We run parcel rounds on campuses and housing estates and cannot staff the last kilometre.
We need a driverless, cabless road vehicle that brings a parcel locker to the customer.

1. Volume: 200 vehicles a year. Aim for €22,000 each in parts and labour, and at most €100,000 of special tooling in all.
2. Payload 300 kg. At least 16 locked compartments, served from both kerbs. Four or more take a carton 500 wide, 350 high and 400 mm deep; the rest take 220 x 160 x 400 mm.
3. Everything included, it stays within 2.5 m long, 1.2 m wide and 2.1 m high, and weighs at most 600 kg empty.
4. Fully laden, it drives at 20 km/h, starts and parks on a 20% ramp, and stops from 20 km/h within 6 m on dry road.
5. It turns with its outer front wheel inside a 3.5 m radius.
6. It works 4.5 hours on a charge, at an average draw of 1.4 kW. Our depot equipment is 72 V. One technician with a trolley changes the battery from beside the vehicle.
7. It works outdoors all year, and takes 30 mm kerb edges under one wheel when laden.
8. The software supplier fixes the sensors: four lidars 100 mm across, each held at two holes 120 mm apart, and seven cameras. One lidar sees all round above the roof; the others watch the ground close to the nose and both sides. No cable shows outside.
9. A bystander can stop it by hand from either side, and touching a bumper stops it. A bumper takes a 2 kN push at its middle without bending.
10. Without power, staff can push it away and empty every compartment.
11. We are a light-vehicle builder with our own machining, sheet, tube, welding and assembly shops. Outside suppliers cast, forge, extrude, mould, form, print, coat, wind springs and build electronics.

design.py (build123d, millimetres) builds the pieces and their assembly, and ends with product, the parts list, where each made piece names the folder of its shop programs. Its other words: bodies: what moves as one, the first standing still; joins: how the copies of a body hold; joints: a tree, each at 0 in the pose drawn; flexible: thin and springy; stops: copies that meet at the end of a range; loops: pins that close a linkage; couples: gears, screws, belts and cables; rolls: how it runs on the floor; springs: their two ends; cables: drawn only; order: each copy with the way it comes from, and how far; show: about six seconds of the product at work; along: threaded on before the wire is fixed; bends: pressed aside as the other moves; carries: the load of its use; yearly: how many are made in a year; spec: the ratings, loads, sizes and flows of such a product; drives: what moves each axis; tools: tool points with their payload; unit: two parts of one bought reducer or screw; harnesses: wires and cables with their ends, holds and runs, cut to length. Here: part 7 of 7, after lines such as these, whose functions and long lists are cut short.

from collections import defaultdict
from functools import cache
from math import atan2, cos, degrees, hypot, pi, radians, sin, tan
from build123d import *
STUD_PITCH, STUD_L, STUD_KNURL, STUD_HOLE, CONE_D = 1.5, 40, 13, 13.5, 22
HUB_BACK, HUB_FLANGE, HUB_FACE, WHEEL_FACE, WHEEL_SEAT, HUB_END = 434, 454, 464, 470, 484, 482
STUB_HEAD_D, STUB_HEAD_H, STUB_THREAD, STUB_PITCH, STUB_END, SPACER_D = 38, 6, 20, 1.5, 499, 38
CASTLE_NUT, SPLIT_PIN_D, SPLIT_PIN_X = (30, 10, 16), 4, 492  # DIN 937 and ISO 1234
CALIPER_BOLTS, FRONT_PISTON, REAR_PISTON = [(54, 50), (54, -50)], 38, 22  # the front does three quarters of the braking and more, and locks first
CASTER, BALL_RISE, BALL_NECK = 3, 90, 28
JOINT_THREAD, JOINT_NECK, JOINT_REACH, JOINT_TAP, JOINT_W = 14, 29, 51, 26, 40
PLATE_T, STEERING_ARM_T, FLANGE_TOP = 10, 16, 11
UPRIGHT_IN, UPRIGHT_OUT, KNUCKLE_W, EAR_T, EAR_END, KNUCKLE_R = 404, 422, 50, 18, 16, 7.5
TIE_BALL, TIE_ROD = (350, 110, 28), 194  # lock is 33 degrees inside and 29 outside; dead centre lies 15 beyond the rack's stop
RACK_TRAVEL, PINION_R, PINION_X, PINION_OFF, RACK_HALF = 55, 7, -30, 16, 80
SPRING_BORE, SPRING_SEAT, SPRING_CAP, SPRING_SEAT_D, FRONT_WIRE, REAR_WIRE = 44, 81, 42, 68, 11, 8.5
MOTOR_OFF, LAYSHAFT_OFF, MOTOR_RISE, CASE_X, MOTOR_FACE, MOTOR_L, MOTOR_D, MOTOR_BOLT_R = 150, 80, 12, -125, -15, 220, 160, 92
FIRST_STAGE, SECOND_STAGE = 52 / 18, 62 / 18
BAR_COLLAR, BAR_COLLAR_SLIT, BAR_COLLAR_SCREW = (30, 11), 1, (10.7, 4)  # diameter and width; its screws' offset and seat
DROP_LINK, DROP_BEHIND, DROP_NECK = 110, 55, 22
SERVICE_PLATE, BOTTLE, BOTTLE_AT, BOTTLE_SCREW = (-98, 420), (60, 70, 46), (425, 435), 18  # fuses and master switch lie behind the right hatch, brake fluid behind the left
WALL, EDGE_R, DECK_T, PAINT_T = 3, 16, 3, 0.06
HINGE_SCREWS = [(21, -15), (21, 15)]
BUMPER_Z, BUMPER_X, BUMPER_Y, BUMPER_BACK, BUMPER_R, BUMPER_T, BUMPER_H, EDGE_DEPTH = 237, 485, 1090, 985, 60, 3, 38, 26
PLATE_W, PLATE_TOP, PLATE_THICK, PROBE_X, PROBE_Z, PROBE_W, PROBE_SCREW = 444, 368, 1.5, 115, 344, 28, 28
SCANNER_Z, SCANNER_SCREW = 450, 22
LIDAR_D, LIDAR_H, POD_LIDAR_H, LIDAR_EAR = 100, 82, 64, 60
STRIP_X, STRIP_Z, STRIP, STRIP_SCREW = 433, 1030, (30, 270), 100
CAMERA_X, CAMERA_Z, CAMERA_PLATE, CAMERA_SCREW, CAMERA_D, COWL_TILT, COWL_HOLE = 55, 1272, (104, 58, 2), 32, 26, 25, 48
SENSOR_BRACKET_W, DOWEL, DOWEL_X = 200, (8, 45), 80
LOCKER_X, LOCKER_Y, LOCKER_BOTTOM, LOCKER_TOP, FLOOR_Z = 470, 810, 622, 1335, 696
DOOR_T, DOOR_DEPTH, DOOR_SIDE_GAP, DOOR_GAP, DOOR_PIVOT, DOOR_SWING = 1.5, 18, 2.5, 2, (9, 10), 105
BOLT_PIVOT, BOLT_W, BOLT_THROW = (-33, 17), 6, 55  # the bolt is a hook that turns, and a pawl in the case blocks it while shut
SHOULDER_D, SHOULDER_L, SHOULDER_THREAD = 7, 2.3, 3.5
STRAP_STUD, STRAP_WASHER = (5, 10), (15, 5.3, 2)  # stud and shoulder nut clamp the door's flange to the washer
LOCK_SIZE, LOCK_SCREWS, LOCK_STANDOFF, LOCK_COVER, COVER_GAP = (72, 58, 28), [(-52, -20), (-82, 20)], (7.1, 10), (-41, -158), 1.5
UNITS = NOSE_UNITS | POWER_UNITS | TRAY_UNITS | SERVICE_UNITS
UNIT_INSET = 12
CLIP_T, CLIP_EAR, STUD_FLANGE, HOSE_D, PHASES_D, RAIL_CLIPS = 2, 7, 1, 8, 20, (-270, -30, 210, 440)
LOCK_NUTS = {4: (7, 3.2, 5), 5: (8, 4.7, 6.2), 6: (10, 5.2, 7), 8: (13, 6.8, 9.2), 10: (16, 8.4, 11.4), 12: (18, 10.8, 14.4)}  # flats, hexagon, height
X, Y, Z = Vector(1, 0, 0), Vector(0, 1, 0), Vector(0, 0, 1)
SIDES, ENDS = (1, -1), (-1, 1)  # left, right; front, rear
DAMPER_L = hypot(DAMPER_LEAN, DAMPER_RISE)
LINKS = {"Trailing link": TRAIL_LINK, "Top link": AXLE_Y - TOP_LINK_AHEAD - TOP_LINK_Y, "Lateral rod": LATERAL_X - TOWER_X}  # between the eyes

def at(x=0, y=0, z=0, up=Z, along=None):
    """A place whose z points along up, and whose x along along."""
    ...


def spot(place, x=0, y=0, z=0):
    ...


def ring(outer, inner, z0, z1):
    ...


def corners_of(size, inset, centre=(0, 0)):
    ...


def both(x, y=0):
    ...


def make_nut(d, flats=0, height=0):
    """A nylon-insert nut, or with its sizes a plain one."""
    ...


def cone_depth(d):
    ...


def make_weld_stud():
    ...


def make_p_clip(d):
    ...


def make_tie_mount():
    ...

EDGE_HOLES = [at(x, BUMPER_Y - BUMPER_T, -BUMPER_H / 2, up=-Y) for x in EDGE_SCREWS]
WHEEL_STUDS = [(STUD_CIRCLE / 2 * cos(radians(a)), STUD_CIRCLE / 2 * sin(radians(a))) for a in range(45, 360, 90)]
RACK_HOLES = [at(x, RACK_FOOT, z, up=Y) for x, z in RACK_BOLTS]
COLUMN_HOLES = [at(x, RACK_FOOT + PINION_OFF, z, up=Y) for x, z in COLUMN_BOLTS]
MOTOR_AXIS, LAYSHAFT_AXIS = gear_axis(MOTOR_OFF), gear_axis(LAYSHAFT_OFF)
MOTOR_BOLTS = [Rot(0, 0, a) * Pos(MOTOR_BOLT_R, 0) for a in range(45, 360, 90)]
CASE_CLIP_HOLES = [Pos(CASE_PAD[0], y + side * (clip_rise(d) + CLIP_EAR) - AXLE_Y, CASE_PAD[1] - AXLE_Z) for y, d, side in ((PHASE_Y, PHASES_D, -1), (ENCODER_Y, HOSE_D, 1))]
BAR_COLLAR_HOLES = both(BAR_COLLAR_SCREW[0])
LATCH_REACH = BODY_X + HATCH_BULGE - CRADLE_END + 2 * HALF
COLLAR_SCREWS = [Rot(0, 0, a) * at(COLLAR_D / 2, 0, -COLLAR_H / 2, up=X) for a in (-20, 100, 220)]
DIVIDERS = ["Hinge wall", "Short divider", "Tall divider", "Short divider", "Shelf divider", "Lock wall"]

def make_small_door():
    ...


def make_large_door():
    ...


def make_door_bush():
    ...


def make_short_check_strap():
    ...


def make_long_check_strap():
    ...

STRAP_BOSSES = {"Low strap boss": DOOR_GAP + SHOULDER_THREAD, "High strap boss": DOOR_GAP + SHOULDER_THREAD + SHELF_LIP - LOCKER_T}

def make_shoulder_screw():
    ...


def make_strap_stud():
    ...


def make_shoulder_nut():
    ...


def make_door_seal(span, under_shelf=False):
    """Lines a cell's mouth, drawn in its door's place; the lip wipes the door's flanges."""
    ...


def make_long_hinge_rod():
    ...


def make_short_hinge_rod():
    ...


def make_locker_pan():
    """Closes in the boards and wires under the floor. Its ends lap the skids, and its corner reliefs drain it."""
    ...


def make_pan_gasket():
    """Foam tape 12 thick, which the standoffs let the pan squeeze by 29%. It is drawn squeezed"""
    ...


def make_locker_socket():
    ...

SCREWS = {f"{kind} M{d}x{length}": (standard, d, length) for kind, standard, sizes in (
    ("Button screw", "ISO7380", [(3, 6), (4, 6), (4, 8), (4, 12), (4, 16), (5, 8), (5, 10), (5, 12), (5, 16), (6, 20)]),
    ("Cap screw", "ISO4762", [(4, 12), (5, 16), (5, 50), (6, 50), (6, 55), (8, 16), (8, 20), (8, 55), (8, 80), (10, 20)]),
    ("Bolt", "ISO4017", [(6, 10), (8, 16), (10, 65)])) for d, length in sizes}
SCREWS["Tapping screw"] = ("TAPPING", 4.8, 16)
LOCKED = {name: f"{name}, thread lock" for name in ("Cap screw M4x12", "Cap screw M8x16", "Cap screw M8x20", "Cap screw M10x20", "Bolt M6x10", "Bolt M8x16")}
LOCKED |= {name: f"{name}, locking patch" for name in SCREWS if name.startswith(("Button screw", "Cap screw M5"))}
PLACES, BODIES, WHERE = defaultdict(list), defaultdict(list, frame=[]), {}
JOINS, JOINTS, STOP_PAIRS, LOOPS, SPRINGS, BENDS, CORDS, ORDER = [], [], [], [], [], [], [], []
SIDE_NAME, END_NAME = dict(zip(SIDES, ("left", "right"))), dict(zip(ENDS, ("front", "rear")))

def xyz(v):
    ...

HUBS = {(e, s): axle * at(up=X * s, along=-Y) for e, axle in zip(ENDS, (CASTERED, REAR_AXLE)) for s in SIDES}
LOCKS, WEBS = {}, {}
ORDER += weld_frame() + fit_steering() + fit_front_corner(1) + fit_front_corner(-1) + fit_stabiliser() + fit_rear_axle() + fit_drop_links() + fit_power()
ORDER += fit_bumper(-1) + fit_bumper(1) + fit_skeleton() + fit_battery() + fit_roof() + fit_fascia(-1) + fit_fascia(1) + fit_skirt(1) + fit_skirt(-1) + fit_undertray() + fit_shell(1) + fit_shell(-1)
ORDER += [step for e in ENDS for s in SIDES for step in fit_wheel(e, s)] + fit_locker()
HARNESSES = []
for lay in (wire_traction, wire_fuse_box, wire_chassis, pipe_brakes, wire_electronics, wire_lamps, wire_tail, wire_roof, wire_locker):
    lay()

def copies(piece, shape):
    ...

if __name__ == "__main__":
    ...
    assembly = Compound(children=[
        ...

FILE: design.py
        *copies("Small door", make_small_door()),  # Small door
        *copies("Small door seal", make_door_seal(1, under_shelf=True)),  # Small door seal
        *copies("Door bush", make_door_bush()),  # Door bush
        *copies("Short check strap", make_short_check_strap()),  # Short check strap
        *copies("Long check strap", make_long_check_strap()),  # Long check strap
        *copies("Shoulder screw, locking patch", make_shoulder_screw()),  # Shoulder screw, locking patch
        *copies("Strap stud", make_strap_stud()),  # Strap stud
        *copies("Strap washer", ring(*STRAP_WASHER[:2], 0, STRAP_WASHER[2])),  # Strap washer
        *copies("Shoulder nut, thread lock", make_shoulder_nut()),  # Shoulder nut, thread lock
        *copies("Top door seal", make_door_seal(1)),  # Top door seal
        *copies("Short hinge rod", make_short_hinge_rod()),  # Short hinge rod
        *copies("Large door", make_large_door()),  # Large door
        *copies("Large door seal", make_door_seal(2)),  # Large door seal
        *copies("Long hinge rod", make_long_hinge_rod()),  # Long hinge rod
        *copies("Locker pan", make_locker_pan()),  # Locker pan
        *copies("Pan gasket", make_pan_gasket()),  # Pan gasket
        *copies("Locker socket", make_locker_socket()),  # Locker socket
        *copies("Socket nut", make_nut(16, 19, 3)),  # Socket nut
        *copies("Tie mount", make_tie_mount()),  # Tie mount
        *copies("Weld stud", make_weld_stud()),  # Weld stud
        *copies("P-clip 8", make_p_clip(HOSE_D)),  # P-clip 8
        *copies("P-clip 20", make_p_clip(PHASES_D)),  # P-clip 20
    ])

S235, S355, SHEET_ALLOY, TUBE_ALLOY = "mild steel S235", "structural steel S355", "aluminium 5052-H32", "aluminium 6063-T6"
BLUE, BLACK, DARK, ZINC, RUBBER = "#6fb9e8 paint", "black paint", "black plastic", "zinc steel", "black rubber"


def made(material, finish, *names):
    return {name: {"folder": name.lower().replace(" ", "_"), "material": material, "finish": finish} for name in names}


def tapped(d, places, z0, z1, male=False, pitch=None):
    pitch = pitch or {4: 0.7, 5: 0.8, 6: 1, 8: 1.25, 10: 1.5, 12: 1.75, 14: 2}[d]
    places = [p if isinstance(p, Location) else Pos(*p) for p in places]
    return [{"male": male, "d": d, "pitch": pitch, "from": xyz(spot(p, z=z0)), "to": xyz(spot(p, z=z1))} for p in places]


def threaded(d, z0, z1, places=((0, 0),), pitch=None):
    return tapped(d, places, z0, z1, True, pitch)


def bought(sold_as, *parts):
    """The parts of one unit: name, material, finish, grams, and threads if it has any."""
    return {name: {"bought": sold_as, "material": material, "finish": finish, "grams": grams, **({"threads": sum(threads, [])} if threads else {})} for name, material, finish, grams, *threads in parts}


def boxed(name, sold_as, grams, finish="dark grey paint"):
    size = UNITS[name][0]
    return bought(sold_as, (name, "aluminium", finish, grams, tapped(5, corners_of(size, UNIT_INSET), 0, 10)))


ROAD_WHEEL = "cast alloy wheel 12 inch, 4 x 100, with tubeless tyre 130/60-12"
STEERING_GEAR = "rack and pinion steering gear with tie rods and bellows, 110 mm travel"
BRAKE_UNIT = "electric brake actuator 12 V 2 kN, ball screw with encoder, wired stop input, 19 mm tandem master cylinder with rear proportioning valve (20 bar, 0.3)"
FUSE_BOX = "sealed fuse box 12 V with lockable two-pole master switch, latching relay in the standby leg, jump socket, 60 A charge and jump fuses and four blade fuses"
ROD_THREAD = (DAMPER_L - SPRING_CAP - 10, DAMPER_L - SPRING_CAP + 12)
OPENED = (2, 4, 8, 9)

product = {
    "name": "Autonomous delivery vehicle with parcel locker",
    "yearly": 200,
    "pieces": {
        **made(S235, BLACK, "Main rail", "Cross member", "Body outrigger", "Arch outrigger", "Cradle beam", "Cradle runner", "Sill", "Cradle post", "Pivot beam", "Subframe tie", "Subframe plate", "Bumper hanger", "Bumper arm", "Lateral post"),
        **made(S235, BLACK, "Subframe strut", "Rear hanger", "Front battery rail", "Rear battery rail", "Battery stop", "Service plate", "Bottle bracket", "Liner stay"),
        **made(S235, BLACK, "Crush tube M6", "Crush tube M8", "Crush tube M10", "Long crush tube"),
        **made("rubber EPDM", RUBBER, "Battery mat"),
        **made("foam", RUBBER, "Display gasket", "Lidar seal", "Nose seal", "Tail seal", "Flank seal"),
        **made(S235, BLACK, "Arm hanger", "Equipment tray", "Bumper plate", "Bumper rim", "Battery clamp", *LINKS),
        **made(S355, BLACK, "Clevis", "Lower wishbone", "Upper wishbone", "Lower plate", "Upper plate", "Wishbone eye"),
        **made("cast steel", BLACK, "Left knuckle", "Right knuckle"),
        **made("steel C45", ZINC, "Hub", "Hub spacer"),
        **made("alloy steel 42CrMo4", "blackened steel", "Stub axle", "Stabiliser bar"),
        **made("spring steel", "red paint", "Front spring", "Rear spring"),
        **made(S235, ZINC, "Shoulder bracket", "Hinge bracket", "Stay bracket", "Shell bracket", "Nose pod bracket", "Side pod bracket", "Mast saddle", "Deck rail"),
        **made(SHEET_ALLOY, "aluminium", "Cooling plate", "Electronics plate", "Body foot", "Header end", "Lidar seat", "Seam strip", "Sensor bracket"),
        **made(SHEET_ALLOY, BLUE, "Deck", "Front bulkhead", "Rear bulkhead", "Camera plate", "Mast cap", "Small door", "Large door"),
        **made(TUBE_ALLOY, "aluminium", "Body post", "Header", "Front header", "Rack bearer", "Roof rail", "Mast bearer", "Mast post", "Roof crush tube"),
        **made(TUBE_ALLOY, BLUE, "Cap collar"),
        **made("ABS", BLUE, "Front fascia", "Rear fascia", "Left skirt", "Right skirt", "Hatch", "Arch lip", "Nose shell", "Tail shell", "Roof", "Mast cover", "Nose bezel", "Side bezel", "Number plate"),
        **made("ASA", BLUE, "Nose hood", "Side hood", "Button cup"),
        **made("PA12", BLUE, "Camera blister", "Camera cowl"),
        **made("PP", DARK, "Arch liner", "Undertray"),
        **made("steel DC01", BLUE, "Locker floor", "Locker top", "Middle wall", *DIVIDERS, "Wide shelf", "Narrow shelf"),
        **made(S235, BLUE, "Locker skid", "Skid end", "Rod pad", *STRAP_BOSSES),
        **made(SHEET_ALLOY, BLUE, "Small lock cover", "Large lock cover"),
        **made(SHEET_ALLOY, BLACK, "Locker pan", "Hatch rib"),
        **made("stainless steel 304", "stainless steel", "Long hinge rod", "Short hinge rod", "Short check strap", "Long check strap"),
        **made("FR4", "green plastic", "IO board", "Power board"),
        **{LOCKED.get(name, name): {"bought": f"{standard} {'M' * (standard != 'TAPPING')}{d}x{length}", "finish": "blackened steel" if standard == "ISO7380" else ZINC} for name, (standard, d, length) in SCREWS.items()},
        **{f"Lock nut M{d}": {"bought": f"ISO10511 M{d}"} for d in LOCK_NUTS},
        "Thin nut M12": {"bought": "ISO4035 M12"},
        "Thin nut M14": {"bought": "ISO4035 M14"},
        **bought("castle nut DIN 937 M20 x 1.5", ("Hub nut", "steel", ZINC, 48, tapped(STUB_THREAD, [(0, 0)], 0, CASTLE_NUT[2], pitch=STUB_PITCH))),
        "Split pin": {"bought": "split pin ISO1234 4 x 36, zinc-plated steel", "material": "steel", "finish": ZINC, "grams": 4},
        "Hub washer": {"bought": "ISO7089 M20"},
        "Dowel": {"bought": f"ISO2338 {DOWEL[0]}x{DOWEL[1]}", "finish": "stainless steel"},
        "Standoff": {"bought": "STANDOFF M3x10"},
        "Clinch nut": {"bought": "CLINCH M5"},
        "Heat-set insert": {"bought": "INSERT M4x6"},
        "Set screw, locking patch": {"bought": "ISO4026 M4x8", "finish": "stainless steel"},
        **bought("hexagon weld nut DIN 929 M8, unplated", ("Weld nut", "steel", BLACK, 6, tapped(8, [(0, 0)], -0.9, 6.5))),
        **bought("blind rivet nut M5, countersunk head, sheet 1.5-4, steel", ("Rivet nut", "steel", ZINC, 2, tapped(5, [(0, 0)], -6.5, -12))),
        "Circlip": {"bought": "bore circlip DIN 472 52 x 2, groove 55 x 2.15", "material": "spring steel", "finish": "blackened steel", "grams": 8, "flexible": True},
        "Wheel": {"bought": ROAD_WHEEL, "material": "aluminium", "finish": "aluminium", "inside": BLACK, "grams": 4600},
        **bought(ROAD_WHEEL, ("Tyre", "rubber", RUBBER, 4400), ("Wheel cap", "ABS", "grey plastic", 10)),
        **bought("closed wheel nut M12 x 1.5, 60 degree cone", ("Wheel nut", "steel", "chrome", 32, tapped(12, [(0, 0)], -cone_depth(14.5), 13, pitch=STUD_PITCH))),
        **bought("knurled wheel stud M12 x 1.5 x 40, class 10.9", ("Wheel stud", "steel", "blackened steel", 45, threaded(12, 12, STUD_L, pitch=STUD_PITCH))),
        **bought("sealed double-row wheel bearing DAC255237, 25 x 52 x 37", ("Hub bearing inner ring", "bearing steel", "steel", 130), ("Hub bearing outer ring", "bearing steel", "steel", 190)),
        **bought("brake disc 190 x 10, 4 x 100", ("Brake disc", "cast iron", "steel", 1900)),
        **bought(f"floating hydraulic brake caliper with pads, {FRONT_PISTON} mm piston", ("Front brake caliper", "cast iron", "dark grey paint", 1600)),
        **bought(f"floating hydraulic brake caliper with pads, {REAR_PISTON} mm piston", ("Rear brake caliper", "cast iron", "dark grey paint", 1400)),
        **bought("forged suspension joint end M14, class 8.8, rolled thread, with spherical rubber bush 10 x 40", ("Joint end", "steel", ZINC, 130, threaded(JOINT_THREAD, 20, JOINT_REACH)), ("Joint bush", "steel", "steel", 55)),  # rubber and core are one piece
        **bought("two-piece flanged suspension bush, polyurethane 90 Shore A, for a 27 bore, with steel core 10 x 40", ("Wishbone bush", "TPU", RUBBER, 11), ("Bush core", "steel", ZINC, 38)),
        **bought("three-bolt suspension ball joint with boot, 1:8 taper stud M12", ("Ball joint", "steel", BLACK, 340), ("Ball stud", "steel", "blackened steel", 100, threaded(12, BALL_NECK + EAR_T - 1.5, BALL_NECK + EAR_T + 16))),
        **bought("tie rod end M12 with boot, 1:8 taper stud", ("Tie rod end", "steel", BLACK, 130, tapped(12, [at(up=-X)], 22, 50)), ("Tie rod stud", "steel", "blackened steel", 95, threaded(12, BALL_NECK + STEERING_ARM_T - 1.5, BALL_NECK + STEERING_ARM_T + 16))),
        **bought("coil-over damper, 320 between eyes, stroke 47 front and 72 rear, with bump rubber, rebound stop and screwed spring cap", ("Damper body", "steel", BLACK, 900),
                 *[(f"{end} damper rod", "steel", "chrome", 300, threaded(12, *ROD_THREAD, pitch=1.25)) for end in ("Front", "Rear")], ("Damper bush", "steel", "steel", 55),
                 ("Spring cap", "steel", BLACK, 330, tapped(12, [(0, 0)], ROD_THREAD[0], ROD_THREAD[1] + 4, pitch=1.25))),
        **bought(STEERING_GEAR, ("Rack housing", "aluminium", "aluminium", 1100, tapped(8, RACK_HOLES, 0, -14)), ("Rack", "steel", "steel", 950), ("Pinion", "steel", "steel", 130),
                 ("Tie rod", "steel", "blackened steel", 180, threaded(12, TIE_ROD - 70, TIE_ROD - 28))),
        "Rack bellows": {"bought": STEERING_GEAR, "material": "rubber CR", "finish": RUBBER, "grams": 35, "flexible": True},
        **bought("steering universal joint with pinch bolts", ("Universal joint", "steel", "blackened steel", 330)),
        **bought("electric steering gear motor 12 V 300 W, worm 16:1, 21 N m, absolute encoder, CAN with terminator", ("Steering motor", "aluminium", "dark grey paint", 4600, tapped(8, COLUMN_HOLES, 0, -15)), ("Steering output", "steel", "steel", 500)),
        **bought("rigid drive axle with two-stage helical reducer 10:1 and differential, 6206 bearings, lip seals, link brackets welded to order",
                 ("Axle housing", "steel", BLACK, 17500, tapped(8, [MOTOR_AXIS * p for p in MOTOR_BOLTS], MOTOR_FACE, MOTOR_FACE - 16),
                  tapped(10, [at(up=X * s, along=-Y) * Pos(*p) for s in SIDES for p in CALIPER_BOLTS], UPRIGHT_OUT, UPRIGHT_OUT + PLATE_T), tapped(5, CASE_CLIP_HOLES, 0, -12)),
                 ("Differential", "steel", "steel", 3000), ("Layshaft", "steel", "steel", 1400), ("Input shaft", "steel", "steel", 400),
                 *[(f"{side} half shaft", "steel", "steel", grams, threaded(12, WHEEL_FACE, HUB_FLANGE + STUD_L, WHEEL_STUDS, STUD_PITCH)) for side, grams in (("Left", 3500), ("Right", 2900))],
                 ("Axle bearing inner ring", "bearing steel", "steel", 70), ("Axle bearing outer ring", "bearing steel", "steel", 130), ("Axle seal", "rubber NBR", RUBBER, 25)),
        **bought("permanent-magnet traction motor 72 V 3.5 kW, 12 N m, 55 N m peak, 3000 rpm, IP67, with encoder and 60 N m spring-applied parking brake, 12 V 36 W, with hand release",
                 ("Motor stator", "aluminium", "aluminium", 14000), ("Motor rotor", "steel", "steel", 5500), ("Brake release lever", "steel", "red paint", 150)),
        **bought("stabiliser drop link, 110 between two ball studs M10", ("Drop link", "steel", BLACK, 130), ("Drop link stud", "steel", ZINC, 60, threaded(10, DROP_NECK + 2, DROP_NECK + 20))),
        **bought("two-piece stabiliser bush 14 mm with strap", ("Bar clamp", "steel", ZINC, 85), ("Bar seat", "rubber", RUBBER, 9)),
        **bought("two-piece clamp collar 14 x 30 x 11 for two M4 screws, zinc-plated steel",
                 ("Bar collar", "steel", ZINC, 21, tapped(4, BAR_COLLAR_HOLES, BAR_COLLAR_SLIT / 2, 10)), ("Bar collar cap", "steel", ZINC, 18)),
        **bought("lithium iron phosphate battery 72 V 100 Ah with BMS protection, thermistors, 100 A fuse, precharge, contactor, self-powered wake loop, service switch and charging socket", ("Battery", "steel", BLACK, 70000)),
        **bought("weld-on spring latch, 12 mm bevelled bolt with knob, 15 mm throw", ("Battery catch", "steel", BLACK, 125), ("Catch bolt", "stainless steel", "stainless steel", 75)),
        **bought("sealed lead standby battery 12 V 20 Ah with 60 A terminal fuse", ("Standby battery", "ABS", "dark grey plastic", 5900)),
        **boxed("Brake unit", BRAKE_UNIT, 4800), **bought(BRAKE_UNIT, ("Brake plunger", "steel", "steel", 200)),
        **boxed("Motor controller", "motor controller 72 V, 60 A, 250 A peak, IP67 with finger-safe sealed sockets, CAN with terminator, with brake output", 3000, "aluminium"),
        **boxed("Converter", "isolating DC-DC converter 72 V to 13.8 V, 800 W, IP67", 1900, "aluminium"),
        **boxed("Fuse box", FUSE_BOX, 850, DARK), **bought(FUSE_BOX, ("Master switch", "PA6", "red plastic", 30)),
        **bought("remote brake fluid reservoir 0.15 l", ("Brake fluid bottle", "PP", "white plastic", 210, tapped(5, both(BOTTLE_SCREW), 0, 10))),
        **boxed("Chassis controller", "vehicle control unit 12 V, two CAN buses, with two-channel inputs for the stop loop and two contact edges, hardware monitor of speed and direction and off-delayed safety output, IP67", 550),
        **boxed("Computer", "fanless driving computer 12 V 60 W with eight camera inputs and two CAN ports", 3800),
        **boxed("Sensor switch", "M12 Ethernet switch 12 V 105 W with step-up and 90 W of power over Ethernet", 900),
        **boxed("Router", "mobile router 12 V 6 W with built-in aerials", 280),
        **boxed("Inertial unit", "inertial and two-antenna satellite navigation unit, USB", 180),
        **bought("satellite antenna, self-adhesive", ("Satellite antenna", "ABS", "white plastic", 110)),
        **bought("16-beam lidar, 100 mm, power over Ethernet, IP67", ("Pod lidar", "aluminium", DARK, 680)),
        **bought("32-beam lidar, 100 mm, power over Ethernet, IP67", ("Mast lidar", "aluminium", DARK, 850, tapped(4, [Pos(0, 0, LIDAR_H) * p for p in COLLAR_SCREWS], -5, -14))),
        **bought("planar lidar 180 degrees, power over Ethernet", ("Low scanner", "aluminium", DARK, 260, tapped(4, both(SCANNER_SCREW), 0, 9))),
        **bought("flange-mounted automotive camera, IP67, power over coax", ("Camera", "aluminium", DARK, 90, tapped(4, both(CAMERA_SCREW), -WALL, -WALL - 8))),
        **bought("bullet camera 22 mm, IP67, power over coax", ("Bullet camera", "aluminium", DARK, 30)),
        **bought("ultrasonic range probe 12 V with bezel", ("Ultrasonic probe", "PBT", DARK, 35, tapped(4, [(PROBE_SCREW, 0)], -WALL, -WALL - 8)), ("Probe bezel", "PBT", DARK, 2)),
        **bought("outdoor LED text display 564 x 262, 12 V 30 W, Ethernet", ("Display", "aluminium", DARK, 2900)),
        **bought("round LED headlamp 12 V 18 W", ("Headlamp", "PC", "white plastic", 480)),
        **bought("LED strip indicator, amber, 12 V 4 W", ("Indicator", "PC", "#8a4410 plastic", 70, tapped(4, [(0, e * STRIP_SCREW) for e in ENDS], 0, 6.5))),
        **bought("LED strip tail and stop lamp, red, 12 V 4 W", ("Tail lamp", "PC", "#9c1414 plastic", 70, tapped(4, [(0, e * STRIP_SCREW) for e in ENDS], 0, 6.5))),
        **bought("LED strip reversing lamp, white, 12 V 4 W", ("Reversing lamp", "PC", "white plastic", 70, tapped(4, [(0, e * STRIP_SCREW) for e in ENDS], 0, 6.5))),
        **bought("round red retroreflector 60 mm, self-adhesive", ("Reflector", "PMMA", "#9c1414 plastic", 15)),
        **bought("round LED side marker, amber, 12 V 1 W", ("Marker lamp", "PC", "#f0a010 plastic", 30, threaded(16, 0, -16, pitch=1.5)), ("Marker nut", "PA6", DARK, 2, tapped(16, [(0, 0)], 0, 5, pitch=1.5))),
        **bought("safety contact edge 38 x 26 on its carrier rail, 2 NC, bent to shape", ("Contact edge", "rubber EPDM", RUBBER, 900, tapped(5, EDGE_HOLES, -BUMPER_T, -BUMPER_T - 12))),
        **bought("emergency stop button 22 mm, 30 mm head, twist release, 2 NC on an M12 socket", ("Stop button body", "pa6", DARK, 14, threaded(22, -13, -0.5, pitch=1.5)), ("Stop button head", "pa6", "red plastic", 9),
                 ("Stop button nut", "pa6", "grey plastic", 4, tapped(22, [(0, 0)], -8, -2, pitch=1.5)), ("Stop button contacts", "pa6", "grey plastic", 28)),
        **bought("disc horn 12 V 18 W", ("Horn", "steel", BLACK, 220)),
        **bought("torque hinge 54 x 72, 3.5 N m, fixed from behind", *[(f"Hinge {name} leaf", "zinc", BLACK, 75, tapped(5, [(x, leaf * y) for y, x in HINGE_SCREWS], 0, 6.5)) for name, leaf in (("fixed", 1), ("moving", -1))]),
        **bought("quarter-turn latch 22 mm, long body, square key", ("Latch body", "zinc", BLACK, 110, threaded(22, 0, 1 - LATCH_REACH, pitch=1.5)), ("Latch spindle", "steel", BLACK, 55, tapped(6, [(0, 0)], -LATCH_REACH - 3.8, 10 - LATCH_REACH)),
                 ("Latch cam", "steel", ZINC, 25), ("Latch nut", "steel", ZINC, 10, tapped(22, [(0, 0)], 0, 5, pitch=1.5))),
        **bought("rotary locker lock 12 V 1 A, hook bolt deadlocked by a solenoid pawl, with ejector, door switch and cable override", ("Lock", "steel", ZINC, 150), ("Lock bolt", "steel", "steel", 10)),
        **bought("key-operated cable release with splitter and nine 3 mm Bowden cables, long-shank key", ("Release box", "PA6-GF30", DARK, 380), ("Release barrel", "zinc", "chrome", 30)),
        **bought("blind rubber grommet for a 22 mm hole, 1 mm panel", ("Key plug", "rubber EPDM", RUBBER, 2)),
        **bought("bonding fastener, M5 x 12 stud on a 24 mm head", ("Bonding stud", "stainless steel", "stainless steel", 7, threaded(5, 1.5, 14))),
        **bought("flanged plain bearing 6 x 8, flange 11 x 2, fibre-filled polyamide, 80 MPa", ("Door bush", "PA6-GF30", DARK, 0.3)),
        **bought("flush-head self-clinching stud M5 x 10", ("Strap stud", "steel", ZINC, 2, threaded(5, DOOR_T, STRAP_STUD[1]))),
        **bought("thick washer DIN 7349, 5.3 x 15 x 2", ("Strap washer", "steel", ZINC, 2)),
        **bought("hexagon shoulder nut M5, shoulder 7 x 2.3, zinc-nickel plated", ("Shoulder nut, thread lock", "steel", ZINC, 2, tapped(5, [(0, 0)], 0, SHOULDER_L + 4))),
        **bought("blind self-clinching standoff M4 x 10, flush head", ("Blind standoff", "steel", ZINC, 3, tapped(4, [(0, 0)], LOCK_STANDOFF[1], 3))),
        **bought("button head security screw M4 x 25, pin-in-hexagon", ("Security screw, locking patch", "stainless steel", "stainless steel", 3, threaded(4, 0, -25))),
        **bought("flanged button head screw ISO 7380-2, M5 x 10, zinc-plated", ("Flange screw, locking patch", "steel", ZINC, 3, threaded(5, 0, -10))),
        **bought("low-head shoulder screw M5, hardened shoulder 7, zinc-nickel plated", ("Shoulder screw, locking patch", "steel", ZINC, 3, threaded(5, 0, -SHOULDER_THREAD))),
        **bought("M12 power panel socket with leads, rear-mounted M16, IP67", ("Locker socket", "brass", "chrome", 28, threaded(16, 0, 12, pitch=1.5)), ("Socket nut", "brass", "chrome", 3, tapped(16, [(0, 0)], 0, 3, pitch=1.5))),
        **bought("rubber grommet for a 40 mm hole, 3 mm panel", ("Deck grommet", "rubber EPDM", RUBBER, 5)),
        **bought("rubber grommet for a 40 mm hole, 2 mm panel", ("Bulkhead grommet", "rubber EPDM", RUBBER, 5)),
        **bought("rubber grommet for a 22 mm hole, 1.5 mm panel", ("Floor grommet", "rubber EPDM", RUBBER, 2)),
        **bought("rubber grommet for a 22 mm hole, 1 mm panel", ("Shelf grommet", "rubber EPDM", RUBBER, 2)),
        **bought("rubber grommet for a 22 mm hole, 3 mm panel", ("Skid grommet", "rubber EPDM", RUBBER, 2)),
        **bought("rubber grommet for a 20 mm hole, 3 mm panel", ("Pod grommet", "rubber EPDM", RUBBER, 2)),  # each grommet has a membrane that its cables pierce
        **bought("self-adhesive EPDM foam buffer 20 x 21", ("Hatch buffer", "foam", RUBBER, 1)),
        **bought("double-sided acrylic foam tape 19 x 3", ("Roof tape", "foam", "grey rubber", 70)),
        **bought("self-adhesive EPDM foam tape 20 x 3", ("Header seal", "foam", RUBBER, 10)),
        **bought("self-adhesive EPDM foam tape 12 x 3", ("Foot seal", "foam", RUBBER, 5)),
        **bought("self-adhesive soft EPDM foam tape 18 x 12", ("Pan gasket", "foam", RUBBER, 30)),
        **{f"{size} door seal": {"bought": f"flocked lip seal, self-adhesive, joined to a frame for the {size.lower()} door", "material": "rubber EPDM", "finish": RUBBER, "grams": grams, "flexible": True}
           for size, grams in (("Large", 32), ("Small", 18), ("Top", 15))},
        **bought("bonded cable tie mount 25 x 25", ("Tie mount", "PA6", DARK, 1)),
        **bought("weld stud M5 x 12, ISO 13918 PT", ("Weld stud", "steel", BLACK, 2, threaded(5, STUD_FLANGE, 12))),
        **bought("cushioned hose clip 8 mm, 12 wide, vinyl-dipped steel, for M5", ("P-clip 8", "steel", BLACK, 6)),
        **bought("cushioned cable clip 20 mm, 12 wide, vinyl-dipped steel, for M5", ("P-clip 20", "steel", BLACK, 11)),
    },

    "bodies": BODIES,
    "joins": JOINS,
    "joints": JOINTS,
    "stops": STOP_PAIRS,
    "loops": LOOPS,
    "springs": SPRINGS,
    "bends": BENDS,
    "cables": CORDS,
    "couples": [{"follows": "pinion", "drive": "rack", "ratio": -round(degrees(1 / PINION_R), 3), "between": ["Pinion-1", "Rack-1"], "unit": True},
                {"follows": "layshaft", "drive": "left rear wheel", "ratio": -round(SECOND_STAGE, 3), "between": ["Layshaft-1", "Differential-1"], "unit": True},
                {"follows": "motor rotor", "drive": "layshaft", "ratio": -round(FIRST_STAGE, 3), "between": ["Input shaft-1", "Layshaft-1"], "unit": True},
                {"follows": "right rear wheel", "drive": "left rear wheel", "ratio": 1, "between": ["Right half shaft-1", "Differential-1"], "unit": True}],
    "rolls": {"along": [0, -1, 0], "wheels": [[f"{SIDE_NAME[s]} {END_NAME[e]} wheel", f"Tyre-{k + 1}"] for k, (e, s) in enumerate(HUBS)], "driven_by": "left rear wheel"},
    "drives": [{"joint": "left rear wheel", "by": ["Motor stator-1", "Motor rotor-1"], "rated": 108, "peak": 495, "speed": 1730, "brake": True},  # both rear wheels together
               {"joint": "rack", "by": ["Steering motor-1", "Steering output-1"], "rated": 2000, "peak": 3000, "speed": 50},
               {"joint": "brake plunger", "by": ["Brake unit-1", "Brake plunger-1"], "rated": 1400, "peak": 2000, "speed": 85},
               *[{"joint": f"{SIDE_NAME[s]} lock {n + 1}", "by": list(pair), "rated": 0.08, "peak": 0.16, "speed": 550} for (s, n), pair in LOCKS.items()]],
    "tools": [{"on": "Locker floor-1", "at": [0, 0, FLOOR_Z], "payload_kg": 300}],
    "carries": [{"on": ["Locker floor-1"], "newtons": 3000}],  # the shelves take their share
    "harnesses": HARNESSES,
    "order": ORDER,
    "show": [{"light": True, "seconds": 0.3},
             {"move": {"left rear wheel": 120, "rack": 45, "left lower wishbone": 0, "right lower wishbone": 1}, "seconds": 1.2},
             {"move": {"left rear wheel": 240, "rack": -45, "left lower wishbone": 1, "right lower wishbone": 0, "left trailing link.turn": 0.5}, "seconds": 1.8},
             {"move": {"left rear wheel": 320, "rack": 0, "left lower wishbone": 0, "left trailing link.turn": 0, "brake plunger": 20}, "seconds": 1},
             {"move": {f"left lock {n}": BOLT_THROW for n in OPENED}, "seconds": 0.2},
             {"move": {f"left door {n}": 95 for n in OPENED}, "seconds": 1.3},
             {"move": {f"left door {n}": 0 for n in OPENED}, "seconds": 1.2},
             {"move": {"brake plunger": 0, **{f"left lock {n}": 0 for n in OPENED}}, "seconds": 0.3}],
    "spec": {"grams": 450000, "size": [1070, 2240, 1820], "volts": 72, "watts": 1400, "run_hours": 4.5, "use": "vehicle, outdoor"},
}
